Cleaning contractors and caretakers in schools, clinics and small shops need a compact walk-behind floor scrubber with one rotating disc brush. Their rooms are too tight for large machines: the base has to pass between fittings and reach under benches. One person rolls it from room to room, sometimes lifts it up a step, and steers it by raising or lowering the handle while it runs. It works on hard floors wet with detergent, knocks against skirting boards, and stands upright in a cupboard with its cord on board. It must stop when the user lets go, whichever hand was holding it.

| Need | Target or limit |
|---|---|
| Yearly volume | 1,500 |
| Factory cost, tooling spread over five years | US$400 at most |
| Mass without cord | 25 kg at most |
| Parking space, cord stowed | 450 x 450 mm, 1,300 mm high |
| Base ahead of the handle | 350 mm wide and 350 mm high at most |
| Scrubbed width | 220 mm or more |
| Brush speed | 150 to 200 rpm |
| Floor drag | starts and runs under its own weight at a friction of 0.5 |
| Grip height at work | held anywhere from 850 to 1,000 mm |
| Hold-to-run control | either hand alone, 20 N at most at mid-grip |
| Brush change | by hand, no tools |
| Transport wheels at work | 5 mm or more off the floor, new brush |
| Supply | 230 V, 50 Hz, earthed socket to TIS 166, 15 m cord |
| Duty | up to 1 h at a time, 500 h a year for five years |
| Safety | IEC 60335-1 and 60335-2-67 |

## Design

**What the floor asks of the motor**

At the 25 kg limit the brush carries 245 N. With bristles at a mean radius of 97 mm and a friction of 0.5, the drag is 245 x 0.5 x 0.097 = 12 N m. At 175 rpm that is 220 W, so I take a 250 W motor.

The duty is 2,500 hours. A commutator motor is lighter, but it would need new carbon brushes within that life. A four-pole capacitor-start induction motor has none to wear. It turns at 1,400 rpm and gives 250 / 146.6 = 1.7 N m.

**Getting from 1,400 to 175 rpm in a low base**

The reduction is 8 to 1.

- A belt with a 30 mm pulley needs a 240 mm one, and puts the motor beside the brush axis.
- A worm of this ratio at about 85 % efficiency leaves 13.6 x 0.85 = 11.6 N m, a little short of the 12 N m, and lays the motor on its side.
- One planetary stage keeps motor and brush on one axis. With 24, 72 and 168 teeth of module 1, the ratio is 1 + 168/24 = 8.

The ring gear is 194 mm across and passes through the deck's 204 mm opening. At 95 % efficiency the brush gets 13.0 N m. Sun and planets are case-hardened 16MnCr5, and the planets run on needle bearings.

**A motor built into its own can**

A catalogue 250 W motor is about 220 mm long behind its flange. Standing on a gearbox lid some 130 mm up, it uses the whole 350 mm height with no room for a drip cap. So I buy a wound stator and rotor core and house them myself.

One aluminium casting, the mounting ring, is lower motor shield, gearbox lid and fixing to the deck. That saves a separate flange and lid, which serves the cost limit. The stator stands on four posts of this ring inside a stainless shell of 1.5 mm sheet. An end shield closes the top, and four M5 tie rods hold the stack together.

The air gap is 0.3 mm, so the ring's spigot and bearing seat are turned in one chucking.

A fan draws air from under the overhanging cap and drives it down the stator's flats. It leaves through four openings of 26 x 10 mm, 1,040 mm² in all, below the shell. The ring's floor falls towards them, so water drains out.

**Carrying the machine on the brush**

Steering puts the weight on one edge of the brush. At worst that is 245 N x 0.118 m = 29 N m on the output shaft. Two 6004 bearings stand against each other with centres 12 mm apart, so each sees about 2.4 kN, roughly half its static rating. A dynamic rating of 9.4 kN gives (9.4 / 2.4)³ = 60 million turns, 5,700 h against the 2,500 h. A lip seal on a hardened sleeve keeps detergent out and grease in.

**Changing the brush by hand**

A screwed-on brush can seize, and a sprung latch sits in dirty water. I use a three-lug hub and a slotted plate on the brush. The plate passes over the lugs and turns 82 degrees at most, and the running torque then holds it against its stops. When the machine is lifted, the plate drops 1.3 mm behind lips 0.7 mm high, so the brush can't twist off.

The brush is a moulded polypropylene block with 228 tufts.

**A handle that holds at any height**

The grips are 1,080 mm from the pivot. Tilting 50 degrees brings them from 1,148 mm down to 762 mm.

- A toothed quadrant gives steps, and the brief wants any height.
- Tipping the 25 kg machine back takes an estimated 35 N at the grips, so a friction disc at the pivot must hold 35 N x 1.08 m = 38 N m. With two faces at 25 mm radius and a friction of 0.15 it needs 5 kN. A hand knob on M8 gives about 3.15 / (0.2 x 0.008) = 2 kN. Even an 80 mm lever would take a pull of 5,000 x 0.2 x 0.008 / 0.08 = 100 N.

So deck, tube and a flat stay form a triangle. The stay's line passes 45 mm from the pivot when the handle is upright and 39 mm when it is lowered, so 1 N at the grips becomes 24 to 27 N at the collar. A slit brass collar slides 40 mm along the tube over the full tilt, and an 80 mm lever clamps it. The slit is 8 mm round a 5 mm stay, which leaves a gap of 3 mm; the lever can take up 2.6 mm of it.

At 21.4 kg, tipping the lowered machine loads the collar with an estimated 800 N, and on the thinnest tube the clamp needs about 3.4 N m to hold that. A hand knob would fall short with its 3.15 N m; the lever takes a pull of 3.4 / 0.08 = 43 N. Pulled outward, it turns free of its thread, so it can be parked along the tube. Lifting the machine by its upright handle loads the collar with at most 210 x 0.152 / 0.045 = 710 N, less than tipping does.

The tube is 32 x 2 mm steel. At 35 N on the grips, the moment at the collar is 31 N m and the stress 23 MPa. The motor lead runs down its bore, and no pin or screw crosses the bore above the lead's outlet.

**Letting go stops it**

Two nylon levers under the grips work one microswitch, so either hand runs the motor. A common spring, pressed 8.5 mm at about 9.6 N/mm, pushes 82 N on a 12.5 mm arm. That is 8 N at the tip, 125 mm out, and about 10.5 N when the switch trips. A separate two-pole rocker isolates the machine.

A bare rocker and a plain joint round the cover would let splashes in to the mains switches. So the rocker has a clear cap, held under its frame, and the joint a foam gasket 2 mm thick. The cover's bosses stand on crossbar and tube, which leaves the foam 1 mm and keeps the screws from crushing it.

The metal body is earthed at the head and at the motor shell.

**Processes for 1,500 a year**

- **Castings.** Deck, mounting ring, end shield, gear case, hooks and head housing are A356, gravity die cast. Pressure dies cost too much at this volume, and sand castings need more polishing. The process asks for 2 degrees of draft, walls of about 4 to 5 mm, and stock on the seats. The brass collar is die cast too. The carrier with its output shaft is ductile iron, cast in sand, and the drive hub is investment cast steel.
- **Sheet.** Stay, clutch plate and shell are laser cut, which needs no press tools. The cap is spun.
- **Plastics.** Head cover, levers, wheel hubs, brush block and capacitor cover are injection moulded in simple tools.
- **Rubber.** Bumper, grips, tyres and cap rim are compression moulded.
- **Turned parts.** Motor shaft, axle and pins come from bar and are ground at their seats. Sun and planets are hobbed, and the ring gear's teeth are cut by shaping.

Stator, rotor, fan, governor, bearings, seal, switches, capacitor, clamping lever, head gasket, cord and fasteners are bought.

**Order of assembly**

1. The gearbox is built open side up.
2. The motor is built on the mounting ring and lowered onto the gasket. Six screws close the two.
3. Sleeve and hub follow, and the drive is bolted into the deck.
4. Capacitor, cap, bumper, axle, stay, tube and wheels go on.
5. Collar, clamping lever and cord hooks are fitted to the tube.
6. The head is built, seated on the tube and locked by two dog-point screws.
7. The cover closes the head, and the brush is twisted on.

**Check against the brief**

- **Volume:** met; every process suits 1,500 a year.
- **Cost:** not costed. The shared mounting ring, gravity dies, laser-cut sheet and stock tube serve it. Parts, labour and tooling must be added up against the US$400 before release.
- **Mass:** estimated at 21.4 kg, to be weighed.
- **Parking space:** met, 396 x 372 x 1,173 mm of 450 x 450 x 1,300 mm. The 15 m cord takes about 19 turns of 0.8 m, which pile up to 43 mm along the hooks' 108 mm.
- **Base:** met, 312 mm wide with the bumper as moulded, at most 316 mm once stretched on, and 309 mm high over the cap screws, of 350 mm each. The bumper stands 20 mm proud of the bell to take knocks.
- **Scrubbed width:** met, 247 mm of at least 220 mm.
- **Speed:** met, 175 rpm at a motor speed of 1,400 rpm, within 150 to 200 rpm.
- **Drag:** to be tested. The gearbox gives 13.0 N m at 95 % efficiency. At 81 % it would give 11.0 N m, short of the 12 N m at the mass limit and little above the 10.2 N m that this machine needs at 21.4 kg. If the measured torque falls short, it needs a stronger stator. Starting isn't shown: the stator's maker must confirm more than 12 / (8 x 0.81) = 1.9 N m at standstill.
- **Grip height:** the range is met, 762 to 1,148 mm for 850 to 1,000 mm. The hold is to be tested: by calculation the clamp needs 3.4 N m, a pull of 43 N on its lever.
- **Control:** either hand alone runs it. The force is to be tested: about 14 N at mid-grip by calculation, before catches and boots are added.
- **Brush change:** met; pushed up past the lips, the brush twists off by hand.
- **Wheels:** 15 mm clear on unbent bristles, about 10 mm expected at work; to be tested.
- **Supply:** met, with a 230 V 50 Hz motor, 15 m of cord and an earthed plug to TIS 166.
- **Duty:** to be tested. I expect the cooling air to warm by 26 to 30 K; the winding's heat after 1 h and wear over 2,500 h must be measured.
- **Safety standards:** not met yet; the free levers and the unsealed head must be changed first, and the machine then tested.

Some weak spots remain. I keep the bell close round its own brush, which has 6 mm of clearance; a block of a full 254 mm would have only 2.6 mm. The handle has an estimated 4 to 5 mm of play at the grips. The motor lead has only about 5 mm to spare with the handle fully lowered, so its loop must not be shortened. That stays open: the loop must be lengthened and flex tested over the full tilt.

**A head open to knocks and splashes**

The levers have no lock-off, so a knock starts the motor while the rocker is on. Each lever needs a catch that the same hand frees first and that falls back on release. Its pivot, its spring and its reach from the grip have to be worked out.

Their slots leave the head unsealed, with mains switches inside. Each slot needs a rubber boot that follows the lever's swing and meets the cover's gasket, and the head must then be splash tested; catches and boots may add to the 14 N at mid-grip, so that has to be measured against the 20 N limit.

The model that follows still has the free levers and their open slots. Both hold up its release.

design.py (build123d, millimetres) builds the pieces and their assembly, and ends with product, the parts list, where each made piece names the folder of its shop programs. Part 1 of 3:

FILE: design.py
"""Single-disc floor polisher, 12 inch: 250 W motor, 8:1 planetary gearbox, tilting handle with two dead-man levers."""
from math import acos, atan2, cos, degrees, hypot, pi, radians, sin, sqrt, tan

from build123d import *


# Deck: a bell with two lobes at the rear (+x)
DRAFT, DECK_WALL = 2, 5
SKIRT_Z, WAIST_Z, DECK_TOP = 19, 44, 116
SKIRT_R, WAIST_R, SHOULDER_R = 135, 136, 130.5
LOBE_IN, LOBE_OUT, LOBE_END, LOBE_TOP, NOSE_R = 24, 70, 215, 113, 55
SEAT_Z, SEAT_T, WELL_R, OPENING_R = 107, 7, 117.5, 102  # seat of the drive
DRIVE_BOLTS = [(110, 45 + 90 * k) for k in range(4)]  # radius and angle
TUBE_X, PIVOT_Z, AXLE_X, AXLE_Z, ROD_HOLE = 152, 68, 198, 57, 12  # pivot and axle lie in reamed holes
SPOT_Y, SPOT_D = 68, 20  # faces under the washers of the pivot pin
BUMPER_R, BUMPER_Z, BUMPER_GROOVES, BUMPER_STRETCH = 156, 15, (22, 29), 2
BEAD_R, BEAD_Z, BEAD_W = 133.8, 27, 6  # the groove that the bumper sits in

# Motor: the mounting ring is its lower end shield, the shell its housing
RING_R, RING_EDGE_Z, RING_TOP, VENT_W, VENTS = 117, 122, 129, 26, (45, 135, 225, 315)
SHELL_R, SHELL_T, SHELL_Z, SHELL_TOP, SHELL_SEAM = 69, 1.5, 139, 280, 90
PLATE_Z, PLATE_H, PLATE_ARC, PLATE_T = 198, 45, 68, 0.5
CAP_TOP, CAP_T, CAP_R, CAP_FLAT, CAP_DROP, CAP_DEPTH, CAP_SCREWS = 306, 1, 79, 35, 8, 20, [(22, 0), (22, 180)]
CAP_HOLE, CAP_RELIEF = 4.5, 4  # the posts are drilled clear above their threads, so the cap's screws stretch over 5 and stay tight
CAP_INSIDE = [(0, 0), (CAP_FLAT, 0, 100), (CAP_R, CAP_DROP, 4), (CAP_R, CAP_DEPTH)]
HUMP_Z, HUMP_L, HUMP_W, HUMP_X, HUMP_WALL, HUMP_SCREW = 209, 112, 40, 106.5, 2, 62
LEAD_Z, LEAD_ANGLE, BUSH_HOLE = 254, -30, 11

# Inside the motor
SHELL_BORE_R, SPIGOT_IN, SPIGOT_H, LID_Z, DOME_Z = SHELL_R - SHELL_T, 57.5, 5, 114, 122
SHELL_BORE_BAND = [-0.06, 0.045]  # sized over a mandrel, so that every shell grips its stator and takes the spigots
MOTOR_BEARING, JOURNAL_D, MOTOR_BEARING_W, LOWER_Z, UPPER_Z, PRELOAD_H = 35, 15, 11, 125, 282, 2  # two ball bearings 6202
EYE_R, BOSS_R, BOSS_Z, SHIELD_T, SHIELD_BOSS_Z = 14.5, 23, 138, 5, 301
STACK_Z, STACK_L, STATOR_BORE, STATOR_FLATS, AIR_GAP, WINDING_R, WINDING_H = 168, 65, 75, 118, 0.3, 54, 22
TIE_BOLTS, TIE_L = [(62.5, 15 + 90 * k) for k in range(4)], 135
POST_W = 14  # the stator stands on four posts of the mounting ring, which take the tie rods
SUN_BORE, FAN_BORE, ROTOR_BORE, SHAFT_BAR, CENTRE_DEPTH = 11, 20, 22, 25, 2.5
FAN_Z, FAN_R, FAN_H, INLET_R, INLET_W, INLET_ARC = 261, 55, 17, 34, 16, 42
START_SCREWS = [(31, 0), (31, 180)]  # the contact plate of the centrifugal switch
CAPACITOR_D, CAPACITOR_L, CAPACITOR_Z, PAD_T, PAD_SQUEEZE = 34, 70, 160, 2, 0.6
SHELL_HOLES = {"lead": (LEAD_ANGLE, LEAD_Z, BUSH_HOLE), "grommet": (0, 246, 8), "earth": (35, LEAD_Z, 4.2),
               "upper": (0, HUMP_Z + HUMP_SCREW, 2.8), "lower": (0, HUMP_Z - HUMP_SCREW, 2.8)}  # angle, height, diameter

# Gearbox, packed with grease
MODULE, SUN_TEETH, PLANET_TEETH, BACKLASH = 1, 24, 72, 0.06
RING_TEETH = SUN_TEETH + 2 * PLANET_TEETH
RATIO, ORBIT = 1 + RING_TEETH / SUN_TEETH, MODULE * (SUN_TEETH + PLANET_TEETH) / 2
PLANETS = [(ORBIT, 120 * k) for k in range(3)]
GEAR_Z, GEAR_W, GEAR_R, ROOM_R, SUN_L = 97.5, 12, 97, 86, 24
CASE_R, CASE_TOP, CASE_FLANGE_Z, CASE_FLOOR, NECK_R, NECK_Z = 101, GEAR_Z + GEAR_W, 89, 85, 28, 46
GASKET_T = 0.5  # oil-proof card, drawn at its free thickness; the screws squeeze it by a tenth
REGISTER_Z = CASE_TOP + GASKET_T
CASE_SCREWS, CASE_HOLE = [(91, 30 + 60 * k) for k in range(6)], 5.5  # clearance for M5, ISO 273 medium
BEARING_BORE, BEARING_D, BEARING_W, BEARING_TOP = 20, 42, 12, 81  # two ball bearings 6004
CLIP_Z, CLIP_GROOVE_D, CLIP_GROOVE_W = BEARING_TOP - 2 * BEARING_W, 44.5, 1.85  # circlip DIN 472 42
CARRIER_R, CARRIER_Z, CARRIER_TOP, SHAFT_END, SLEEVE_D, SLEEVE_LEAD = 58, 87, 96, 28, 25, (1, 2.75)  # a lead-in of 20 degrees for the lip, DIN 3760
RECESS_D, RECESS_DEPTH = 18, 3.5  # room in the carrier for the motor shaft's end
PIN_D, PIN_L, PIN_TAIL_D, PIN_TAIL_L, PIN_HEAD_D, PIN_HEAD_H, PRESS = 12, CASE_TOP - CARRIER_TOP + 0.3, 10, 8.5, 20, 2.5, 0.03
CUP_D, CUP_L, CUP_SEAT = 16, 10, 15.985  # needle bearing HK 1210 in an N6 bore; it runs on the ground pin
KEY_W, KEY_L, KEY_Z, KEY_DEPTH, HUB_KEYWAY = 6, 16, 37, 3.5, 12.8  # key DIN 6885 6 x 6
SUN_KEY_W, SUN_KEY_L, SUN_KEY_Z, SUN_KEY_DEPTH, SUN_KEYWAY = 4, 16, 109, 2.5, 7.3  # key DIN 6885 4 x 4
SUN_CLIP_D, SUN_CLIP_W = 8, 1.05  # E-clip DIN 6799 8

# Tool coupling and brush
HUB_Z, HUB_TOP, HUB_R, HUB_NOSE_R, LUG_R, WING_R, LUG_Z = 27, 45, 21, 17, 34, 44, 31
LUG_ARC, STOP_ARC, LIP_ARC, WING_ARC, LUG_DROP, LIP_H = 50, 10, 9, 60, 1.3, 0.7
CLUTCH_Z, CLUTCH_T, CLUTCH_R, TONGUE_R, GAP_R, GAP_ARC = 38, 2.5, 62, 22, 35.5, 92
CLUTCH_SCREWS = [(53, 120 * k) for k in range(3)]
BLOCK_Z, BLOCK_UNDER, BLOCK_TOP, BLOCK_R, BLOCK_EYE, BLOCK_RIBS = 35, 24, 50, 123.5, 40, 12
TUFT_D, TUFT_DEPTH, TUFT_TIP = 6, 9, 11.5
TUFTS = [(r, 360 / n * k) for r, n in ((118, 60), (106, 48), (94, 48), (82, 36), (70, 36)) for k in range(n)]

# Wheels, axle and pivot pin
WHEEL_D, TYRE_W, RIM_D, WHEEL_Y, WHEEL_BOSS_L = 84, 28, 60, 107, 32
ROD_D, RELIEF, AXLE_HALF, PIVOT_HALF = ROD_HOLE - 0.04, 2.5, 123.5, SPOT_Y + 0.1
AXLE_END, PIVOT_END = (10, 1.5, 13, 1.7), (8, 1.25, 13, 1.3)  # thread, pitch, length, land under the washer
SPACER_D, SPACER_WALL, SPACER_L = 20, 3.8, 21

# Handle
TUBE_D, TUBE_WALL, TUBE_END, TUBE_TOP, TUBE_MITRE, FOOT_D, FOOT_L = 32, 2, 56, 1071, 20, 18, 48.2  # precision tube EN 10305-2
COLLAR_Z, COLLAR_H, COLLAR_R, COLLAR_BORE, EAR_X, EAR_R, EAR_Y, SLIT = 256, 30, 23, 32.2, 28, 13, 17, 8  # the ears stay clear of the stay when the collar grips
CLAMP_HOLE, CLAMP_SHANK, CLAMP_THREAD, CLAMP_L, CLAMP_HEAD_D, CLAMP_HEAD_H, CLAMP_ARM = 10, 31, 8, 55, 20, 4.5, 80
EAR_RELIEF_D, EAR_RELIEF_L = 11, 11.5  # the far ear bears on the bolt only beside the stay, so that the ears can swing shut
STAY_T, STAY_EYE_R, STAY_TIP_R, STAY_L, TILT = 5, 12, 10, hypot(TUBE_X + EAR_X - AXLE_X, COLLAR_Z - AXLE_Z), 50
ALONG = (AXLE_X - TUBE_X) * sin(radians(TILT)) + (AXLE_Z - PIVOT_Z) * cos(radians(TILT))
ACROSS = (AXLE_X - TUBE_X) * cos(radians(TILT)) - (AXLE_Z - PIVOT_Z) * sin(radians(TILT))
SLIDE = PIVOT_Z + ALONG + sqrt(STAY_L**2 - (ACROSS - EAR_X) ** 2) - COLLAR_Z  # the collar's travel over the tilt
NUT_HOLE, NUT_FLANGE_D, NUT_FLANGE_H = 9, 10, 0.5  # closed rivet nuts M6 in the tube
STOP_D = 10  # the heads of two screws stop the collar on the far side
STOP_ZS = (COLLAR_Z - (COLLAR_H + STOP_D) / 2, COLLAR_Z + SLIDE + (COLLAR_H + STOP_D) / 2)
BUSH_Z = 186
HOOK_ZS, HOOK_OUT, HOOK_L, HOOK_BEND, HOOK_D, HOOK_TIP_D = (843, 523), 53, 108, 18, 13, 9
SADDLE_OUT, SADDLE_W, HOOK_SCREWS = 22, 21, (17.5, 33.5)  # under the cord

# Head, about the middle of the crossbar: X to the near side, Y up, Z to the front
BAR_Z, BAR_D, BAR_WALL, BAR_L = 1148, 22, 2, 360
HEAD_HALF, HEAD_CHIN, HEAD_BOTTOM, HEAD_WAIST, HEAD_CORNER, HEAD_PEAK = 61, 39, -121, -44, 17, 27.5
RIM_Z, BACK_Z, FACE_Z, HEAD_WALL, SOCKET_T, COVER_WALL = 21, -27, 27, 4, 8, 2.5
BAR_SCREWS, CHIN_Y = [(-49, 0), (49, 0)], -102
COVER_SCREWS = [*((x, y, BAR_D / 2) for x, y in BAR_SCREWS), (0, CHIN_Y, TUBE_D / 2)]  # place, and the radius of the tube under each
BAR_HOLE, SOCKET_D = 22.25, 32.25  # for plated stock tube
SOCKET_Y, UPPER_SEAT, ROOF_T, ROOF_BUSH_Z = TUBE_TOP - BAR_Z, 20, 4, 7  # the tube ends under a roof, which holds the lead's clamp
DOG_YS, DOG_HOLE = (-85, CHIN_Y), 5.6  # two dog-point screws ISO 4028 M8 clamp, key and earth the tube
GUARD_AT, GUARD_SPOT = (27, 9), 1.5
GUARD_SPOT_D = 23  # for a gland M16, 19 across flats
EARTH_AT, FUSE_AT = (27, -64, -14), (-4, -67.5, -14)
ROCKER_AT, ROCKER_W, ROCKER_H = (-39, -52), 11, 30  # panel cut-out 11 x 30
LEVER_X, LEVER_Y, LEVER_Z, LEVER_T, LEVER_H, LEVER_TIP, LEVER_DROOP, LEVER_WALL, SQUEEZE = 31, -31, -3, 11.5, 12, 156, 11, 2.5, 9.5
SLOT_BOTTOM, SLOT_BACK = LEVER_Y - LEVER_H / 2, LEVER_Z - LEVER_T / 2 - 1
SLOT_TOP = LEVER_Y + LEVER_H / 2 / cos(radians(SQUEEZE)) + (HEAD_HALF - 0.8 - LEVER_X) * tan(radians(SQUEEZE))
SHOULDER_L = 12  # shoulder screw ISO 7379 6 x 12
PIVOT_BOSS_Z = LEVER_Z - SHOULDER_L / 2
SPRING_Y, SPRING_D, SPRING_WIRE, SPRING_L, SPRING_FREE, SPRING_COILS = -18.5, 12, 1.8, 30, 38.5, 9
SWITCH_X, SWITCH_Y, SWITCH_BACK = -9, -50.5, LEVER_Z - 5
SWITCH_SCREWS = [(SWITCH_X + 11.1 * s, SWITCH_Y + 5.15 * s) for s in (1, -1)]  # V3 microswitch pattern
LEAF_AT, LEAF_L, LEAF_RISE = (SWITCH_X - 12, SWITCH_Y + 8.75, LEVER_Z), 27, 9  # its standard hinge lever
GRIP_X, GRIP_L, GRIP_D, GRIP_END_D = 62, 124, 31, 35

UP = (Align.CENTER, Align.CENTER, Align.MIN)
DOWN = (Align.CENTER, Align.CENTER, Align.MAX)


def outline(corners, plane=Plane.XZ):
    """A face through corners (u, v) or (u, v, radius)."""
    with BuildSketch() as sketch:
        Polygon(*[c[:2] for c in corners], align=None)
        for u, v, radius in (c for c in corners if len(c) == 3):
            fillet(sketch.vertices().sort_by_distance((u, v, 0))[0], radius)
    return plane * sketch.face()


def polar(r, angle):
    return r * cos(radians(angle)), r * sin(radians(angle))


def circle_at(places, z):
    return Locations(*[(*polar(r, angle), z) for r, angle in places])


def tapped(d, pitch, depth):
    """A blind thread, down from z = 0, with its drilled run-out."""
    with BuildPart() as hole:
        Cylinder(d / 2, depth, align=DOWN)
        Cylinder((d - pitch) / 2, depth + 1.6 * pitch, align=DOWN)
    return hole.part


def ring(bore, d, length):
    with BuildPart() as part:
        Cylinder(d / 2, length, align=UP)
        Hole(bore / 2)
    return part.part


def flank(teeth, tip, root, thin):
    """(radius, half angle) of an involute tooth, from root to tip."""
    pitch, pressure = MODULE * teeth / 2, radians(20)
    base = pitch * cos(pressure)
    start = max(base, root)
    rolls = [(r, acos(base / r)) for r in (start, (start + tip) / 2, tip)]
    return [(r, degrees((pi * MODULE / 2 - thin) / (2 * pitch) + tan(pressure) - pressure - tan(a) + a)) for r, a in rolls]


def gear(teeth, addendum=1, dedendum=1.25, thin=BACKLASH):
    tip, root = MODULE * (teeth / 2 + addendum), MODULE * (teeth / 2 - dedendum)
    side, step = flank(teeth, tip, root, thin), 360 / teeth
    edges = []
    for at in (step * k for k in range(teeth)):
        rise, fall = [polar(r, at - a) for r, a in side], [polar(r, at + a) for r, a in side[::-1]]
        feet = [polar(root, at + a) for a in (-side[0][1], side[0][1], step - side[0][1])]
        edges += [Edge.make_three_point_arc(*rise), Edge.make_line(rise[2], fall[0]), Edge.make_three_point_arc(*fall), Edge.make_line(*feet[1:])]
        if side[0][0] > root:
            edges += [Edge.make_line(feet[0], rise[0]), Edge.make_line(fall[2], feet[1])]
    return Face(Wire(edges))


# ---- Base
def lobe(inset, bottom):
    """The far lobe of the deck, or with an inset its hollow."""
    inset_at_foot = inset - (WAIST_Z - bottom) * tan(radians(DRAFT))
    with BuildPart() as part:
        with BuildSketch(Plane.XY.offset(bottom)):
            with Locations((85, (LOBE_IN + LOBE_OUT) / 2)):
                Rectangle(LOBE_END - 85 - inset_at_foot, LOBE_OUT - LOBE_IN - 2 * inset_at_foot, align=(Align.MIN, Align.CENTER))
        extrude(amount=LOBE_TOP - inset - bottom, taper=DRAFT)
        fillet(part.edges().group_by(Axis.Z)[-1].sort_by(Axis.X)[-1], NOSE_R - inset)
        for side, radius in ((-1, 15), (0, 8)):
            fillet(part.faces().sort_by(Axis.Y)[side].edges().filter_by(lambda e: e.center().Z > bottom + 1 and e.center().X > 95), radius - inset)
    return part.part


def deck_casting():
    under = SEAT_Z - SEAT_T
    with BuildPart() as hollows:
        add(lobe(DECK_WALL, SKIRT_Z - 2))
        revolve(outline([(0, under), (WELL_R + 4, under), (WELL_R + 5, DECK_TOP), (0, DECK_TOP)]), mode=Mode.SUBTRACT)
        mirror(about=Plane.XZ)
    with BuildPart() as deck:
        revolve(outline([(0, SKIRT_Z), (SKIRT_R, SKIRT_Z), (WAIST_R, WAIST_Z), (SHOULDER_R, DECK_TOP, 15), (0, DECK_TOP)]))
        add([lobe(0, WAIST_Z), lobe(0, WAIST_Z).mirror(Plane.XZ)])
        fillet(deck.edges(Select.NEW).filter_by(lambda e: e.center().Z > WAIST_Z + 1), 5)
        revolve(outline([(0, SKIRT_Z), (SKIRT_R - 4, SKIRT_Z), (SHOULDER_R - 4, under, 5), (0, under)]), mode=Mode.SUBTRACT)
        add(hollows.part, mode=Mode.SUBTRACT)
    return deck.part


def make_deck():
    with BuildPart() as deck:
        add(deck_casting())
        with Locations((0, 0, SEAT_Z)):
            Cylinder(WELL_R, 20, align=UP, mode=Mode.SUBTRACT)
            Hole(OPENING_R)
        with circle_at(DRIVE_BOLTS, SEAT_Z):
            Hole(3.3, SEAT_T + 1)
        with Locations((TUBE_X, 0, PIVOT_Z), (AXLE_X, 0, AXLE_Z)), Locations(Rot(90, 0, 0)):
            Hole(ROD_HOLE / 2)
        with Locations(*[Pos(TUBE_X, -s * SPOT_Y, PIVOT_Z) * Rot(90 * s, 0, 0) for s in (1, -1)]):
            Cylinder(SPOT_D / 2, 5, align=UP, mode=Mode.SUBTRACT)
        with Locations((0, 0, BEAD_Z)):
            add(ring(2 * BEAD_R, 2 * BUMPER_R, BEAD_W), mode=Mode.SUBTRACT)
    return deck.part


def make_bumper():
    top, r, bore, bead = WAIST_Z - 1, BUMPER_R, SKIRT_R - BUMPER_STRETCH, BEAD_R - BUMPER_STRETCH
    grooves = [c for z in BUMPER_GROOVES for c in ((r, z - 1.5), (r - 1.5, z - 0.5), (r - 1.5, z + 0.5), (r, z + 1.5))]
    with BuildPart() as bumper:
        revolve(outline([(bore + 0.6, BUMPER_Z), (141, BUMPER_Z), (141.5, top - 8, 2), (150, top - 11, 2), (150.5, BUMPER_Z), (r, BUMPER_Z, 2), *grooves,
                         (r, top - 7, 3), (WAIST_R + 4, top, 4), (bore + 1, top), (bore + 0.6, BEAD_Z + BEAD_W), (bead, BEAD_Z + BEAD_W - 1), (bead, BEAD_Z + 0.3), (bore + 0.3, BEAD_Z + 0.3)]))
    return bumper.part


# ---- Motor. The fan draws air from under the cap through the end shield, and drives it down the stator's flats and out of the ring's vents
SPIGOT_R, SPIGOT_TOP, SPIGOT_END, MOTOR_SEAT_R = SHELL_BORE_R - 0.03, SHELL_Z + SPIGOT_H, SHELL_TOP - SPIGOT_H, MOTOR_BEARING / 2 + 0.005
RING_UNDER = [(RING_R, SEAT_Z + 0.5), (RING_R - 0.5, SEAT_Z), (CASE_R, SEAT_Z), (CASE_R, REGISTER_Z), (ROOM_R, REGISTER_Z), (ROOM_R - 0.3, LID_Z), (60, DOME_Z), (EYE_R, DOME_Z)]
RING_SEAT = [(EYE_R, LOWER_Z), (MOTOR_SEAT_R, LOWER_Z), (MOTOR_SEAT_R, BOSS_Z - 0.5), (MOTOR_SEAT_R + 0.5, BOSS_Z)]
RING_FLOOR = [(BOSS_R, BOSS_Z), (BOSS_R + 0.3, RING_TOP + 2, 2), (SPIGOT_IN - 0.5, RING_TOP, 2), (SPIGOT_IN, SPIGOT_TOP)]  # it drains to the vents
RING_OVER = [(SPIGOT_R - 0.5, SPIGOT_TOP), (SPIGOT_R, SPIGOT_TOP - 1), (SPIGOT_R, SHELL_Z), (SHELL_R, SHELL_Z), (SHELL_R, RING_TOP, 3), (RING_R, RING_EDGE_Z, 3)]
RING_POST = [(SPIGOT_IN, SPIGOT_TOP), (SPIGOT_IN + 0.8, STACK_Z), (SPIGOT_R - 0.5, STACK_Z), (SPIGOT_R - 0.5, SPIGOT_TOP)]
CASE_TAP, DRIVE_TAP, TIE_TAP, START_TAP, CAP_TAP = 10.5, 11, 10.5, 7, CAP_RELIEF + 8.5


def ring_body(section, post):
    with BuildPart() as posts:
        with BuildSketch(Plane.XY.offset(SPIGOT_TOP)), PolarLocations(TIE_BOLTS[0][0], len(TIE_BOLTS), TIE_BOLTS[0][1]):
            Rectangle(20, POST_W)
        extrude(amount=30, taper=DRAFT)
        revolve(outline(post), mode=Mode.INTERSECT)
    with BuildPart() as body:
        revolve(outline(section))
        add(posts.part)
        with circle_at(START_SCREWS, BOSS_Z):
            Cone(4.9, 4.5, BOSS_Z - RING_TOP, align=DOWN)
        with BuildSketch(Plane.XY.offset(RING_TOP)), PolarLocations(SHELL_R - 4, len(VENTS), VENTS[0]):
            Rectangle(26, VENT_W)
        extrude(amount=20, taper=-DRAFT, mode=Mode.SUBTRACT)
    return body.part


def make_mounting_ring():
    with BuildPart() as part:
        add(ring_body(RING_UNDER + RING_SEAT + RING_FLOOR + RING_OVER, RING_POST))
        with circle_at(CASE_SCREWS, REGISTER_Z):
            add(Rot(180, 0, 0) * tapped(5, 0.8, CASE_TAP), mode=Mode.SUBTRACT)
        with circle_at(DRIVE_BOLTS, SEAT_Z):
            add(Rot(180, 0, 0) * tapped(6, 1, DRIVE_TAP), mode=Mode.SUBTRACT)
        with circle_at(TIE_BOLTS, STACK_Z):
            add(tapped(5, 0.8, TIE_TAP), mode=Mode.SUBTRACT)
        with circle_at(START_SCREWS, BOSS_Z):
            add(tapped(3, 0.5, START_TAP), mode=Mode.SUBTRACT)
    return part.part


def on_shell(name, r=SHELL_R):
    """At one of the shell's holes: Z points outward, Y down."""
    angle, z, d = SHELL_HOLES[name]
    return Rot(0, 0, angle) * Plane((r, 0, z), x_dir=(0, -1, 0), z_dir=(1, 0, 0)).location

def make_shell():
    # Rolled, and butt welded on the far side
    with BuildPart() as shell:
        with Locations((0, 0, SHELL_Z)):
            add(ring(2 * SHELL_BORE_R, 2 * SHELL_R, SHELL_TOP - SHELL_Z))
        for name, (angle, z, d) in SHELL_HOLES.items():
            with Locations(on_shell(name)):
                Hole(d / 2, 5)
    return shell.part


SHIELD_TOP, PRELOAD_Z = SHELL_TOP + SHIELD_T, UPPER_Z + MOTOR_BEARING_W + PRELOAD_H
SHIELD_RIM = [(SPIGOT_R - 0.5, SPIGOT_END), (SPIGOT_R, SPIGOT_END + 1), (SPIGOT_R, SHELL_TOP)]
SHIELD_SEAT = [(MOTOR_SEAT_R + 0.5, SHELL_TOP), (MOTOR_SEAT_R, SHELL_TOP + 0.5), (MOTOR_SEAT_R, PRELOAD_Z), (EYE_R - 1, PRELOAD_Z)]

def shield_body(rim, seat):
    with BuildPart() as body:
        revolve(outline([(0, SHELL_TOP), (SPIGOT_IN, SHELL_TOP, 1.5), (SPIGOT_IN + 0.3, SPIGOT_END), *rim, (SHELL_R, SHELL_TOP), (SHELL_R - 0.2, SHIELD_TOP, 1.5),
                         (BOSS_R + 0.6, SHIELD_TOP, 1.5), (BOSS_R, SHIELD_BOSS_Z, 2), (0, SHIELD_BOSS_Z)]))
        with circle_at(CAP_SCREWS, CAP_TOP - CAP_T):
            Cone(5.2, 4.5, CAP_TOP - CAP_T - SHIELD_TOP + 1, align=DOWN)
        revolve(outline([(0, SHELL_TOP), *seat, (EYE_R - 1.2, PRELOAD_Z + 2, 1.5), (0, PRELOAD_Z + 2)]), mode=Mode.SUBTRACT)
        with BuildSketch(Plane.XY.offset(SHELL_TOP)), PolarLocations(0, 4):
            SlotArc(Edge.make_circle(INLET_R, start_angle=45 - INLET_ARC / 2, end_angle=45 + INLET_ARC / 2), INLET_W)
        extrude(amount=SHIELD_T + 1, taper=-DRAFT, mode=Mode.SUBTRACT)
    return body.part


def make_end_shield():
    # Under the cap
    with BuildPart() as part:
        add(shield_body(SHIELD_RIM, SHIELD_SEAT))
        with circle_at(TIE_BOLTS, SHIELD_TOP):
            Hole(2.75)
        with circle_at(CAP_SCREWS, CAP_TOP - CAP_T):
            add(tapped(4, 0.7, CAP_TAP), mode=Mode.SUBTRACT)
            Hole(CAP_HOLE / 2, CAP_RELIEF)
    return part.part


SUN_SEAT_R, MOTOR_JOURNAL_R, FAN_SEAT_R, ROTOR_SEAT_R = SUN_BORE / 2 - 0.005, JOURNAL_D / 2 + 0.005, FAN_BORE / 2 + 0.04, ROTOR_BORE / 2 + 0.02
SHAFT_FOOT, SHAFT_TOP, SUN_TOP, LOWER_TOP, GOVERNOR_TOP = GEAR_Z - 3, UPPER_Z + MOTOR_BEARING_W, GEAR_Z + SUN_L, LOWER_Z + MOTOR_BEARING_W, STACK_Z - 3
SHAFT_BELOW = [(SUN_SEAT_R - 0.5, SHAFT_FOOT), (SUN_SEAT_R, SHAFT_FOOT + 0.5), (SUN_SEAT_R, SUN_TOP), (MOTOR_JOURNAL_R - 0.4, SUN_TOP), (MOTOR_JOURNAL_R, SUN_TOP + 1), (MOTOR_JOURNAL_R, LOWER_TOP),
               (FAN_SEAT_R - 0.4, LOWER_TOP), (FAN_SEAT_R, LOWER_TOP + 1), (FAN_SEAT_R, GOVERNOR_TOP), (SHAFT_BAR / 2, GOVERNOR_TOP)]
SHAFT_ABOVE = [(SHAFT_BAR / 2, STACK_Z), (ROTOR_SEAT_R, STACK_Z), (ROTOR_SEAT_R, FAN_Z - 1), (ROTOR_SEAT_R - 0.3, FAN_Z), (FAN_SEAT_R, FAN_Z), (FAN_SEAT_R, UPPER_Z - 1), (FAN_SEAT_R - 0.4, UPPER_Z),
               (MOTOR_JOURNAL_R, UPPER_Z), (MOTOR_JOURNAL_R, SHAFT_TOP - 1), (MOTOR_JOURNAL_R - 0.4, SHAFT_TOP)]


def make_motor_shaft():
    # Seats for sun, bearing, governor, rotor, fan and bearing, each against a shoulder
    centre = CENTRE_DEPTH * tan(radians(30))
    with BuildPart() as shaft:
        revolve(outline([(0, SHAFT_FOOT + CENTRE_DEPTH), (centre, SHAFT_FOOT), *SHAFT_BELOW, *SHAFT_ABOVE, (centre, SHAFT_TOP), (0, SHAFT_TOP - CENTRE_DEPTH)]))
        with Locations((0, 0, GEAR_Z - SUN_CLIP_W)):
            add(ring(SUN_CLIP_D, SHAFT_BAR, SUN_CLIP_W), mode=Mode.SUBTRACT)
        with Locations((SUN_BORE / 2 - SUN_KEY_DEPTH, 0, SUN_KEY_Z)):
            add(key(SUN_KEY_W, SUN_KEY_L), mode=Mode.SUBTRACT)
    return shaft.part


def make_rating_plate():
    with BuildPart() as plate:
        revolve(outline([(SHELL_R, PLATE_Z), (SHELL_R + PLATE_T, PLATE_Z), (SHELL_R + PLATE_T, PLATE_Z + PLATE_H), (SHELL_R, PLATE_Z + PLATE_H)]), revolution_arc=PLATE_ARC)
        fillet(plate.edges().filter_by(lambda e: e.length < 1), 4)
    return plate.part


def make_cap():
    """Built mouth up, as it lies on the mandrel."""
    with BuildPart() as mandrel:
        revolve(outline(CAP_INSIDE + [(0, CAP_DEPTH)]))
    with BuildPart() as cap:
        add(mandrel.part)
        offset(amount=CAP_T, openings=cap.faces().sort_by(Axis.Z)[-1])
        with circle_at(CAP_SCREWS, 0):
            Hole(CAP_HOLE / 2)
    return cap.part


def make_cap_rim():
    # Its bore is drawn as moulded, before it is stretched over the cap
    r = CAP_R + CAP_T
    with BuildPart() as rim:
        revolve(outline([(r - 4, -2), (r + 3, -2, 1.5), (r + 3, 11.5, 2), (r - 1.5, 11.5), (r - 1.5, 0), (r - 4, 0)]))
    return rim.part


def hump(inset):
    with BuildPart() as part:
        with BuildSketch(Plane.XY.offset(SHELL_R - 4)):
            Rectangle(HUMP_W - 2 * inset, HUMP_L - 2 * inset)
        extrude(amount=HUMP_X - inset - SHELL_R + 4, taper=1)
        fillet(part.edges().group_by(Axis.Z)[-1].filter_by(Axis.Y), HUMP_W / 2 - 2 - inset)
        fillet(part.edges().filter_by(lambda e: e.center().Z > SHELL_R and abs(e.center().Y) > HUMP_L / 3), 6 - inset)
    return part.part


def make_capacitor_cover():
    """Z points away from the motor's axis, Y up."""
    with BuildPart() as cover:
        add(hump(0))
        with BuildSketch(Plane.XY.offset(SHELL_R - 1)):
            SlotCenterToCenter(2 * HUMP_SCREW, 11, rotation=90)
        extrude(amount=3.3, taper=1)
        add(hump(HUMP_WALL), mode=Mode.SUBTRACT)
        with BuildSketch(Plane.XY.offset(HUMP_X - 1.6)), Locations((0, CAPACITOR_Z - HUMP_Z - 1), (0, CAPACITOR_Z + CAPACITOR_L - HUMP_Z + 1.5)):
            Rectangle(8, 1.6)
        extrude(amount=-6, taper=1)  # the capacitor stands between two ribs
        Cylinder(SHELL_R, 200, rotation=(90, 0, 0), mode=Mode.SUBTRACT)
        with Locations((0, HUMP_SCREW), (0, -HUMP_SCREW)):
            Hole(2, 100)
    return cover.part


# ---- Gearbox and tool
CASE_OUTSIDE = [(NECK_R, NECK_Z, 2), (NECK_R + 1, CASE_FLOOR - 6, 5), (62, CASE_FLOOR - 6, 10), (82, CASE_FLANGE_Z, 5)]
CASE_FLANGE = [(CASE_R - 0.03, CASE_FLANGE_Z), (CASE_R - 0.03, CASE_TOP - 0.5), (CASE_R - 0.53, CASE_TOP), (GEAR_R, CASE_TOP), (GEAR_R, GEAR_Z)]
CASE_INSIDE = [(ROOM_R, GEAR_Z), (ROOM_R - 1, GEAR_Z - 2, 1.5), (80, GEAR_Z - 2, 5), (61, CASE_FLOOR, 5)]
CASE_BORE = [(18, CASE_FLOOR), (18, BEARING_TOP), (BEARING_D / 2 - 0.01, BEARING_TOP), (BEARING_D / 2 - 0.01, NECK_Z + 0.5), (BEARING_D / 2 + 0.5, NECK_Z)]  # N7


def make_gear_case():
    with BuildPart() as case:
        revolve(outline(CASE_OUTSIDE + CASE_FLANGE + CASE_INSIDE + CASE_BORE))
        with Locations((0, 0, CLIP_Z)):
            Cylinder(CLIP_GROOVE_D / 2, CLIP_GROOVE_W, align=DOWN, mode=Mode.SUBTRACT)
        with circle_at(CASE_SCREWS, GEAR_Z):
            Hole(CASE_HOLE / 2)
    return case.part


RING_ADDENDUM = 0.85  # the ring's tips are shortened to clear the planets' roots


def make_ring_gear():
    with BuildPart() as part:
        Cylinder(GEAR_R - 0.03, GEAR_W, align=UP)
        chamfer(part.edges().filter_by(GeomType.CIRCLE), 0.6)
        extrude(Rot(0, 0, 180 / RING_TEETH) * gear(RING_TEETH, 1.25, RING_ADDENDUM, -BACKLASH), GEAR_W, (0, 0, 1), mode=Mode.SUBTRACT)
        with circle_at(CASE_SCREWS, 0):
            Hole(CASE_HOLE / 2)
    return part.part


def make_gasket():
    with BuildPart() as gasket:
        add(ring(2 * ROOM_R - 1.5, 2 * CASE_R - 1, GASKET_T))
        with circle_at(CASE_SCREWS, 0):
            Hole(CASE_HOLE / 2)
    return gasket.part


def make_sun():
    with BuildPart() as sun:
        extrude(gear(SUN_TEETH), SUN_L, (0, 0, 1))
        Hole(SUN_BORE / 2)
        Box(SUN_KEYWAY, SUN_KEY_W, SUN_L, align=(Align.MIN, Align.CENTER, Align.MIN), mode=Mode.SUBTRACT)
    return sun.part


def make_planet():
    with BuildPart() as planet:
        extrude(gear(PLANET_TEETH), GEAR_W, (0, 0, 1))
        Hole(CUP_SEAT / 2)
    return planet.part


def make_planet_pin():
    """Its shoulder, at z = 0, seats on the carrier and sets the planet's end float."""
    tail, r, head = PIN_TAIL_D / 2, PIN_D / 2, PIN_HEAD_D / 2
    with BuildPart() as pin:
        revolve(outline([(0, -PIN_TAIL_L), (tail - 0.5, -PIN_TAIL_L), (tail, 1 - PIN_TAIL_L), (tail, -1.2), (tail - 0.3, -1.2), (tail - 0.3, 0), (r - 0.2, 0), (r, 0.6),
                         (r, PIN_L - 1.2), (r - 0.3, PIN_L - 1.2), (r - 0.3, PIN_L), (head, PIN_L), (head, PIN_L + PIN_HEAD_H), (0, PIN_L + PIN_HEAD_H)]))
    return pin.part


JOURNAL_R = BEARING_BORE / 2 + 0.005
CARRIER_SIDE = [(JOURNAL_R - 1, SHAFT_END), (JOURNAL_R - 0.025, SHAFT_END + 1), (JOURNAL_R - 0.025, CLIP_Z - 1), (JOURNAL_R, CLIP_Z - 0.5), (JOURNAL_R, BEARING_TOP),
                (SLEEVE_D / 2, BEARING_TOP), (SLEEVE_D / 2, CARRIER_Z, 2), (CARRIER_R, CARRIER_Z), (CARRIER_R, CARRIER_TOP)]
SHAFT_TAP = 18


def make_carrier():
    with BuildPart() as carrier:
        revolve(outline([(0, SHAFT_END), *CARRIER_SIDE, (0, CARRIER_TOP)]))
        with circle_at(PLANETS, CARRIER_TOP):
            Hole((PIN_TAIL_D - PRESS) / 2)
        with Locations((0, 0, CARRIER_TOP)):
            Hole(RECESS_D / 2, RECESS_DEPTH)
        with BuildSketch(Plane.YZ.offset(BEARING_BORE / 2 - KEY_DEPTH)):
            with Locations((0, KEY_Z)):
                SlotOverall(KEY_L, KEY_W, rotation=90)
        extrude(amount=KEY_W, mode=Mode.SUBTRACT)
        with Locations(Pos(0, 0, SHAFT_END) * Rot(180, 0, 0)):
            add(tapped(8, 1.25, SHAFT_TAP), mode=Mode.SUBTRACT)
    return carrier.part


def make_seal_sleeve():
    r, length = SLEEVE_D / 2, CLIP_Z - HUB_TOP
    return turned((BEARING_BORE / 2, 0), (r, 0), (r, length - SLEEVE_LEAD[1]), (r - SLEEVE_LEAD[0], length), (BEARING_BORE / 2, length))


def sector(r, z, start, arc):
    with BuildSketch() as sketch:
        Circle(r)
        Polygon((0, 0), polar(2 * r, start), polar(2 * r, start + arc), align=None, mode=Mode.INTERSECT)
    return Pos(0, 0, z) * sketch.face()


LUG_TOP, WING_Z = CLUTCH_Z - LUG_DROP, CLUTCH_Z + CLUTCH_T


def hub_casting():
    with BuildPart() as hub:
        revolve(outline([(0, HUB_Z), (HUB_NOSE_R, HUB_Z), (HUB_R - 0.2, LUG_Z - 0.3), (HUB_R, LUG_TOP), (HUB_R, WING_Z), (HUB_R - 0.2, HUB_TOP), (0, HUB_TOP)]))  # its nose centres the brush
        for at in (0, 120, 240):
            extrude(sector(LUG_R, LUG_TOP, at, LUG_ARC), LUG_TOP - LUG_Z, (0, 0, -1), taper=DRAFT)  # a lug carries the brush when the machine is lifted
            extrude(sector(LUG_R, LUG_TOP, at, STOP_ARC), WING_Z - LUG_TOP, (0, 0, 1))  # its stop drives the clutch plate
            extrude(sector(LUG_R, LUG_TOP, at + LUG_ARC - LIP_ARC, LIP_ARC), LIP_H, (0, 0, 1))  # the plate's tongue drops behind its lip, and can't twist back until it is pushed up
            extrude(sector(WING_R, WING_Z, at + STOP_ARC - WING_ARC, WING_ARC), HUB_TOP - WING_Z, (0, 0, 1), taper=DRAFT)  # a wing puts the machine's weight on the plate
    return hub.part


def make_drive_hub():
    with BuildPart() as hub:
        add(hub_casting())
        Hole(BEARING_BORE / 2, HUB_TOP + 1)
        Box(HUB_KEYWAY, KEY_W, HUB_TOP + 1, align=(Align.MIN, Align.CENTER, Align.MIN), mode=Mode.SUBTRACT)
    return hub.part


def make_clutch_plate():
    with BuildPart() as plate:
        add(ring(2 * TONGUE_R, 2 * CLUTCH_R, CLUTCH_T))
        for at in (0, 120, 240):
            extrude(sector(GAP_R, 0, at + STOP_ARC - GAP_ARC, GAP_ARC), CLUTCH_T, (0, 0, 1), mode=Mode.SUBTRACT)
        with circle_at(CLUTCH_SCREWS, 0):
            Hole(2.4)
    return plate.part


def make_brush_block():
    """A tray with a boss behind each tuft. The clutch plate lies on its floor, and ribs under and round the plate carry the machine."""
    w, eye, mid, r = CLUTCH_Z - BLOCK_Z, BLOCK_EYE, CLUTCH_R + 1, BLOCK_R
    with BuildPart() as block:
        revolve(outline([(eye, BLOCK_Z), (eye + 0.3, BLOCK_UNDER), (eye + w - 0.3, BLOCK_UNDER), (eye + w, BLOCK_Z), (mid, BLOCK_Z), (mid + 0.3, BLOCK_UNDER), (mid + w - 0.3, BLOCK_UNDER), (mid + w, BLOCK_Z),
                         (r, BLOCK_Z), (r - 0.3, BLOCK_TOP), (r - w + 0.5, BLOCK_TOP), (r - w + 0.2, CLUTCH_Z), (mid + w, CLUTCH_Z), (mid + w - 0.3, BLOCK_TOP), (mid + 0.3, BLOCK_TOP), (mid, CLUTCH_Z), (eye + 0.1, CLUTCH_Z)]))
        for r0, r1, z0, z1 in ((eye, mid + w, BLOCK_Z, BLOCK_UNDER), (mid, r, CLUTCH_Z, BLOCK_TOP)):
            with BuildSketch(Plane.XY.offset(z0)), PolarLocations((r0 + r1) / 2, BLOCK_RIBS):
                Rectangle(r1 - r0 - w, 2.4)
            extrude(amount=z1 - z0, taper=0.7)
        with circle_at(TUFTS, CLUTCH_Z):
            Cone(TUFT_D / 2 + 2, TUFT_D / 2 + 1.8, TUFT_DEPTH - 1, align=UP)
        with circle_at(CLUTCH_SCREWS, BLOCK_Z):
            Cone(4.5, 4.7, BLOCK_Z - BLOCK_UNDER, align=DOWN)
        with circle_at(TUFTS, BLOCK_Z):
            Cone(TUFT_D / 2, TUFT_D / 2 - 0.12, TUFT_DEPTH, align=UP, mode=Mode.SUBTRACT)
        with circle_at(CLUTCH_SCREWS, CLUTCH_Z):
            Cone(1.6, 1.72, 11.2, align=DOWN, mode=Mode.SUBTRACT)
    return block.part


# ---- Wheels
def rod(half, d, pitch, length, land):
    """Ground, with a shoulder, a land for the washer and a thread at each end."""
    r, neck, z, end = d / 2, d / 2 - 0.75 * pitch, half + land, half + length
    with BuildPart() as part:
        revolve(outline([(0, 0), (ROD_D / 2, 0), (ROD_D / 2, half), (r, half), (r, z), (neck, z), (neck, z + RELIEF), (r, z + RELIEF), (r, end - 1), (r - 1, end), (0, end)]))
        mirror(about=Plane.XY)
    return part.part


def make_axle():
    return rod(AXLE_HALF, *AXLE_END)


def make_spacer():
    return ring(SPACER_D - 2 * SPACER_WALL, SPACER_D, SPACER_L)


RIM_BARREL = [(RIM_D / 2 - 1.5, -TYRE_W / 2), (RIM_D / 2, 0), (RIM_D / 2 - 1.5, TYRE_W / 2)]  # crowned, so the tyre can't slide off


def make_wheel_hub():
    # Closed on the outer side (+Z); ribbed on the inner side
    side, end, bore = TYRE_W / 2, WHEEL_BOSS_L / 2, ROD_HOLE / 2 + 0.1
    with BuildPart() as hub:
        revolve(outline([(bore + 0.15, -end), (9.3, -end), (9.7, side - 3, 1), (RIM_D / 2 - 4.3, side - 3, 1), (RIM_D / 2 - 3.8, -side), *RIM_BARREL,
                         (10.5, side), (10, end), (bore + 0.15, end), (bore, 0)]))
        with BuildSketch(Plane.XY.offset(side - 2.5)), PolarLocations(17.5, 6):
            Rectangle(19, 2.2)
        extrude(amount=-18, taper=1)
    return hub.part


def make_tyre():
    with BuildPart() as tyre:
        revolve(outline([*RIM_BARREL[::-1], (WHEEL_D / 2, -TYRE_W / 2, 8), (WHEEL_D / 2, TYRE_W / 2, 8)]))
    return tyre.part


# ---- Handle
HOOK_SCREW_ZS = [z - s * step for z, s in zip(HOOK_ZS, (1, -1)) for step in HOOK_SCREWS]


def make_tube():
    # No pin or screw crosses the bore, which carries the motor lead
    r = TUBE_D / 2
    with BuildPart() as tube:
        add(ring(TUBE_D - 2 * TUBE_WALL, TUBE_D, TUBE_TOP))
        split(bisect_by=Plane(Pos(0, 0, TUBE_END) * Rot(0, TUBE_MITRE, 0)))  # the mitre clears the bell as the handle tilts
        with Locations(Pos(0, 0, PIVOT_Z) * Rot(90, 0, 0)):
            Hole(FOOT_D / 2)
        for angle, zs, d in ((270, HOOK_SCREW_ZS, NUT_HOLE), (90, STOP_ZS, NUT_HOLE), (180, [BUSH_Z], BUSH_HOLE), (180, [BAR_Z + CHIN_Y], 4), (0, [BAR_Z + y for y in DOG_YS], DOG_HOLE)):
            with Locations(*[Rot(0, 0, angle) * Pos(r, 0, z) * Rot(0, 90, 0) for z in zs]):
                Hole(d / 2, 8)
    return tube.part


def make_tube_foot():
    # Welded through the tube
    return ring(ROD_HOLE, FOOT_D - 0.1, FOOT_L)


def make_pivot_pin():
    # The washers seat on its shoulders, so the nuts don't bend the lobes
    return rod(PIVOT_HALF, *PIVOT_END)


def collar_casting():
    half = COLLAR_H / 2
    with BuildPart() as collar:
        with BuildSketch(Plane.XZ), Locations((EAR_X / 2, 0)):
            SlotCenterToCenter(EAR_X, 2 * EAR_R)
        extrude(amount=EAR_Y, both=True)
        extrude(outline([(-EAR_Y + 0.5, -EAR_R - 1), (EAR_Y - 0.5, -EAR_R - 1), (EAR_Y, 0), (EAR_Y - 0.5, EAR_R + 1), (-EAR_Y + 0.5, EAR_R + 1), (-EAR_Y, 0)], Plane.YZ), 50, both=True, mode=Mode.INTERSECT)
        revolve(outline([(0, -half), (COLLAR_R - 0.5, -half, 2.5), (COLLAR_R, 0), (COLLAR_R - 0.5, half, 2.5), (0, half)]))
        with BuildPart(mode=Mode.SUBTRACT):
            extrude(outline([(-SLIT / 2 - 0.5, -half), (SLIT / 2 + 0.5, -half), (SLIT / 2, 0), (SLIT / 2 + 0.5, half), (-SLIT / 2 - 0.5, half), (-SLIT / 2, 0)], Plane.YZ), 50, (1, 0, 0))
    return collar.part

def make_collar():
    with BuildPart() as collar:
        add(collar_casting())
        Hole(COLLAR_BORE / 2)
        with Locations(Pos(EAR_X, 0, 0) * Rot(90, 0, 0)):
            Hole(CLAMP_HOLE / 2)
        with Locations(Pos(EAR_X, EAR_Y, 0) * Rot(-90, 0, 0)):
            Hole(EAR_RELIEF_D / 2, EAR_RELIEF_L)
    return collar.part

SHANK_R, TIGHT_R, TIGHT_L = CLAMP_HOLE / 2 - 0.015, CLAMP_HOLE / 2 + 0.025, 12
BOLT_SHANK = [(SHANK_R - 0.5, -CLAMP_SHANK), (SHANK_R, 0.5 - CLAMP_SHANK), (SHANK_R, -TIGHT_L - 0.5), (TIGHT_R, -TIGHT_L), (TIGHT_R, 0), (CLAMP_HEAD_D / 2, 0)]
BOLT_DOME = [(CLAMP_HEAD_D / 2, 1), (5.5, CLAMP_HEAD_H, 9), (0, CLAMP_HEAD_H)]


def make_clamp_bolt():
    # Tight in the near ear, so that it can't turn; its fitted shank is the stay's pin
    r, relief = CLAMP_THREAD / 2, -CLAMP_SHANK - RELIEF
    return turned((0, -CLAMP_L), (r - 1, -CLAMP_L), (r, 1 - CLAMP_L), (r, relief), (r - 0.9, relief), (r - 0.9, -CLAMP_SHANK), *BOLT_SHANK, *BOLT_DOME)


def make_stay():
    lean = degrees(acos((STAY_EYE_R - STAY_TIP_R) / STAY_L))
    (x0, y0), (x1, y1) = polar(STAY_EYE_R, lean), polar(STAY_TIP_R, lean)
    with BuildPart() as stay:
        with BuildSketch():
            with BuildLine():
                ThreePointArc((x0, y0), (-STAY_EYE_R, 0), (x0, -y0))
                Line((x0, -y0), (STAY_L + x1, -y1))
                ThreePointArc((STAY_L + x1, -y1), (STAY_L + STAY_TIP_R, 0), (STAY_L + x1, y1))
                Line((STAY_L + x1, y1), (x0, y0))
            make_face()
        extrude(amount=STAY_T, dir=(0, 0, 1))
        Hole(ROD_HOLE / 2)
        with Locations((STAY_L, 0)):
            Hole(CLAMP_HOLE / 2)
    return stay.part


def saddle_core():
    """The tube, and a channel over the flanges of the rivet nuts."""
    top, half = TUBE_D / 2 + NUT_FLANGE_H, NUT_FLANGE_D / 2
    with BuildPart() as core:
        Cylinder(TUBE_D / 2, 100, rotation=(90, 0, 0))
        extrude(outline([(0, -half - 1.5), (top, -half - 0.2), (top, half + 0.2), (0, half + 1.5)]), 50, both=True)
    return core.part


def hook_casting():
    """X points away from the tube's axis, Y along the tube to the tip."""
    r, tip, knee = HOOK_D / 2, HOOK_TIP_D / 2, HOOK_OUT - HOOK_BEND
    with BuildPart() as hook:
        extrude(outline([(10, -HOOK_SCREWS[1] - 10), (SADDLE_OUT, -HOOK_SCREWS[1] - 10, 3), (SADDLE_OUT, 10.5, 1), (10, 10.5)], Plane.XY), SADDLE_W / 2, both=True, taper=DRAFT)
        revolve(outline([(SADDLE_OUT - 2, 0), (SADDLE_OUT - 2, r + 3), (SADDLE_OUT + 3, r, 5), (knee, r), (knee, 0)], Plane.XY), Axis.X)
        with BuildSketch(Plane.YZ.offset(knee)):
            Circle(r)
        revolve(axis=Axis((knee, HOOK_BEND, 0), (0, 0, 1)), revolution_arc=90)
        revolve(outline([(HOOK_OUT, HOOK_BEND), (HOOK_OUT + r, HOOK_BEND), (HOOK_OUT + tip, HOOK_L, tip - 0.5), (HOOK_OUT, HOOK_L)], Plane.XY), Axis((HOOK_OUT, 0, 0), (0, 1, 0)))
        add(saddle_core(), mode=Mode.SUBTRACT)
    return hook.part


def make_cord_hook():
    with BuildPart() as hook:
        add(hook_casting())
        with Locations(*[Pos(SADDLE_OUT, -y, 0) * Rot(0, 90, 0) for y in HOOK_SCREWS]):
            CounterSinkHole(3.3, 6.75, 12, 90)
    return hook.part


# ---- Head
def shield(inset, z, corner, chin):
    """The head's outline at depth z, drawn in from the rim."""
    half = [(HEAD_CHIN - 0.73 * inset + 0.3 * chin, HEAD_BOTTOM + inset + chin, corner), (HEAD_HALF - inset, HEAD_WAIST + 0.15 * inset, 60), (HEAD_HALF - inset, HEAD_CORNER - 0.84 * inset, corner)]
    return outline([*half, (0, HEAD_PEAK - inset, 200), *[(-x, y, r) for x, y, r in half[::-1]]], Plane.XY.offset(z))


def head_body(wall, end, edge, chin=0):
    """Drafted from the rim, and rounded over toward the flat at the end."""
    way, corner = (1 if end > RIM_Z else -1), 7 - wall
    start = end - way * edge
    drawn = wall + abs(start - RIM_Z) * tan(radians(DRAFT))
    crown = [shield(drawn + edge * (1 - cos(a) + 0.03 * a), start + way * edge * sin(a) / sin(1.4), corner, chin) for a in (0, 0.35, 0.7, 1.05, 1.4)]
    with BuildPart() as body:
        loft([shield(wall, RIM_Z, corner, chin), crown[0]], ruled=True)
        loft(crown)
    return body.part


HEAD_BOSSES = [*((x, y, -BAR_D / 2 - 0.5, 15) for x, y in BAR_SCREWS), *((s * LEVER_X, LEVER_Y, PIVOT_BOSS_Z, 12) for s in (1, -1)),
               *((x, y, SWITCH_BACK, 8) for x, y in SWITCH_SCREWS), (*EARTH_AT, 10), (*FUSE_AT, 14)]  # place, top, diameter
HEAD_TAPS = [*((s * LEVER_X, LEVER_Y, PIVOT_BOSS_Z, 5, 0.8, 11) for s in (1, -1)), *((x, y, SWITCH_BACK, 3, 0.5, 7.5) for x, y in SWITCH_SCREWS), *((*at, 4, 0.7, 8.5) for at in (EARTH_AT, FUSE_AT))]


def head_casting():
    with BuildPart() as housing:
        add(head_body(0, BACK_Z, 14))
        add(head_body(HEAD_WALL, BACK_Z + HEAD_WALL, 10, SOCKET_T - HEAD_WALL), mode=Mode.SUBTRACT)
        with BuildSketch(Plane.XY.offset(BACK_Z + 2)), Locations((0, SOCKET_Y + ROOF_T - UPPER_SEAT / 2)):
            RectangleRounded(TUBE_D + 11, UPPER_SEAT, 3)
        extrude(amount=RIM_Z - BACK_Z - 2.5, taper=DRAFT)  # the tube's upper seat
        with BuildSketch(Plane.XY.offset(BACK_Z + 3)), Locations((0, CHIN_Y)):
            Rectangle(18, 22)
        extrude(amount=-BACK_Z - TUBE_D / 2 - 3.5, taper=DRAFT)  # a pad for the lower dog screw
        for x, y, top, d in HEAD_BOSSES:
            with Locations((x, y, top)):
                Cone(d / 2 + 0.6, d / 2, top - BACK_Z - 3, align=DOWN)
    return housing.part


def make_head_housing():
    with BuildPart() as housing:
        add(head_casting())
        Cylinder(BAR_HOLE / 2, 200, rotation=(0, 90, 0), mode=Mode.SUBTRACT)
        with Locations(Pos(0, HEAD_BOTTOM - 1, 0) * Rot(-90, 0, 0)):
            Cylinder(SOCKET_D / 2, SOCKET_Y - HEAD_BOTTOM + 1, align=UP, mode=Mode.SUBTRACT)
        with Locations(Pos(0, SOCKET_Y, ROOF_BUSH_Z) * Rot(90, 0, 0)):
            Hole(BUSH_HOLE / 2, ROOF_T + 1)
        with Locations(Pos(GUARD_AT[0], HEAD_BOTTOM + GUARD_SPOT, GUARD_AT[1]) * Rot(90, 0, 0)):
            Cylinder(GUARD_SPOT_D / 2, 5, align=UP, mode=Mode.SUBTRACT)
            Hole(8, SOCKET_T + 2)  # M16 x 1.5 for the bend guard
        with Locations(*[(s * HEAD_HALF, SLOT_BOTTOM, SLOT_BACK) for s in (1, -1)]):
            Box(14, SLOT_TOP - SLOT_BOTTOM, 40, align=(Align.CENTER, Align.MIN, Align.MIN), mode=Mode.SUBTRACT)
        with Locations(*[(x, y, BACK_Z) for x, y in BAR_SCREWS]):
            Hole(2, 17)
        with Locations(*[(0, y, BACK_Z) for y in DOG_YS]):
            Hole(4, 14)
        for x, y, top, d, pitch, depth in HEAD_TAPS:
            with Locations((x, y, top)):
                add(tapped(d, pitch, depth), mode=Mode.SUBTRACT)
    return housing.part


SCREW_SEAT_Z, SEAL_T, SPLASH_FOOT = FACE_Z - 2, 1, 0.8  # the squeezed gasket, and the foot of the rocker's cap


def make_head_cover():
    inner = FACE_Z - COVER_WALL
    with BuildPart() as cover:
        add(head_body(0, FACE_Z, 3.5))
        add(head_body(COVER_WALL, inner, 1.2), mode=Mode.SUBTRACT)
        with Locations((0, HEAD_WAIST, RIM_Z)):
            Box(200, 200, SEAL_T, align=UP, mode=Mode.SUBTRACT)  # room for the gasket
        for x, y, r in COVER_SCREWS:
            with Locations((x, y, inner)):
                Cone(4.3, 4.5, inner - r + 1.5, align=DOWN)
                Cone(6, 6.1, 2, align=DOWN)
            with Locations((x, y, 0)):
                Cylinder(r, 12, rotation=(0, 90, 0) if x else (90, 0, 0), mode=Mode.SUBTRACT)  # the boss is a saddle on its tube
        with BuildSketch(Plane.XY.offset(inner)), Locations(*[(s * (HEAD_HALF - HEAD_WALL - 2.5), (SLOT_TOP + SLOT_BOTTOM) / 2) for s in (1, -1)]):
            Rectangle(2, 19)
        extrude(amount=LEVER_Z + LEVER_T / 2 + 1 - inner, taper=0.7)  # two blades keep fingers out of the lever slots
        with Locations(*[(x, y, FACE_Z) for x, y, r in COVER_SCREWS]):
            Hole(4.2, FACE_Z - SCREW_SEAT_Z)
            Cone(2.15, 2.45, 18, align=DOWN, mode=Mode.SUBTRACT)
        with Locations((*ROCKER_AT, FACE_Z)):
            Box(ROCKER_W, ROCKER_H, 2 * COVER_WALL, mode=Mode.SUBTRACT)
            Box(ROCKER_W + 6.8, ROCKER_H + 5.8, 2 * SPLASH_FOOT, mode=Mode.SUBTRACT)  # a pocket for the cap's foot
    return cover.part


def make_head_gasket():
    # Foam, drawn as the closed cover squeezes it
    with BuildPart() as gasket:
        extrude(shield(0, RIM_Z, 7, 0), SEAL_T, (0, 0, 1))
        extrude(shield(COVER_WALL, RIM_Z, 7 - COVER_WALL, 0), SEAL_T, (0, 0, 1), mode=Mode.SUBTRACT)
    return gasket.part


def make_crossbar():
    with BuildPart() as bar:
        Cylinder(BAR_D / 2, BAR_L, rotation=(0, 90, 0))
        Cylinder(BAR_D / 2 - BAR_WALL, BAR_L, rotation=(0, 90, 0), mode=Mode.SUBTRACT)
        with Locations(*BAR_SCREWS):
            Hole(2.1)
    return bar.part


GRIP_BORE = [(BAR_D / 2 - 0.6, 0), (BAR_D / 2 - 0.6, BAR_L / 2 - GRIP_X + 1), (3, BAR_L / 2 - GRIP_X + 1), (3, GRIP_L)]


def make_grip():
    r, end = GRIP_D / 2, GRIP_END_D / 2
    with BuildPart() as grip:
        revolve(outline([*GRIP_BORE, (end, GRIP_L, 6), (end, GRIP_L - 14, 4), (r - 0.5, GRIP_L - 19, 4), (r + 0.5, GRIP_L / 2, 300), (r, 40, 8), (r - 1.5, 34, 8), (r - 1.5, 18, 4), (end, 11, 4), (end, 0, 4)]))
        with PolarLocations(r + 4.2, 6, 30), Locations((0, 0, 44)):
            Cylinder(5, GRIP_L - 66, align=UP, mode=Mode.SUBTRACT)
    return grip.part
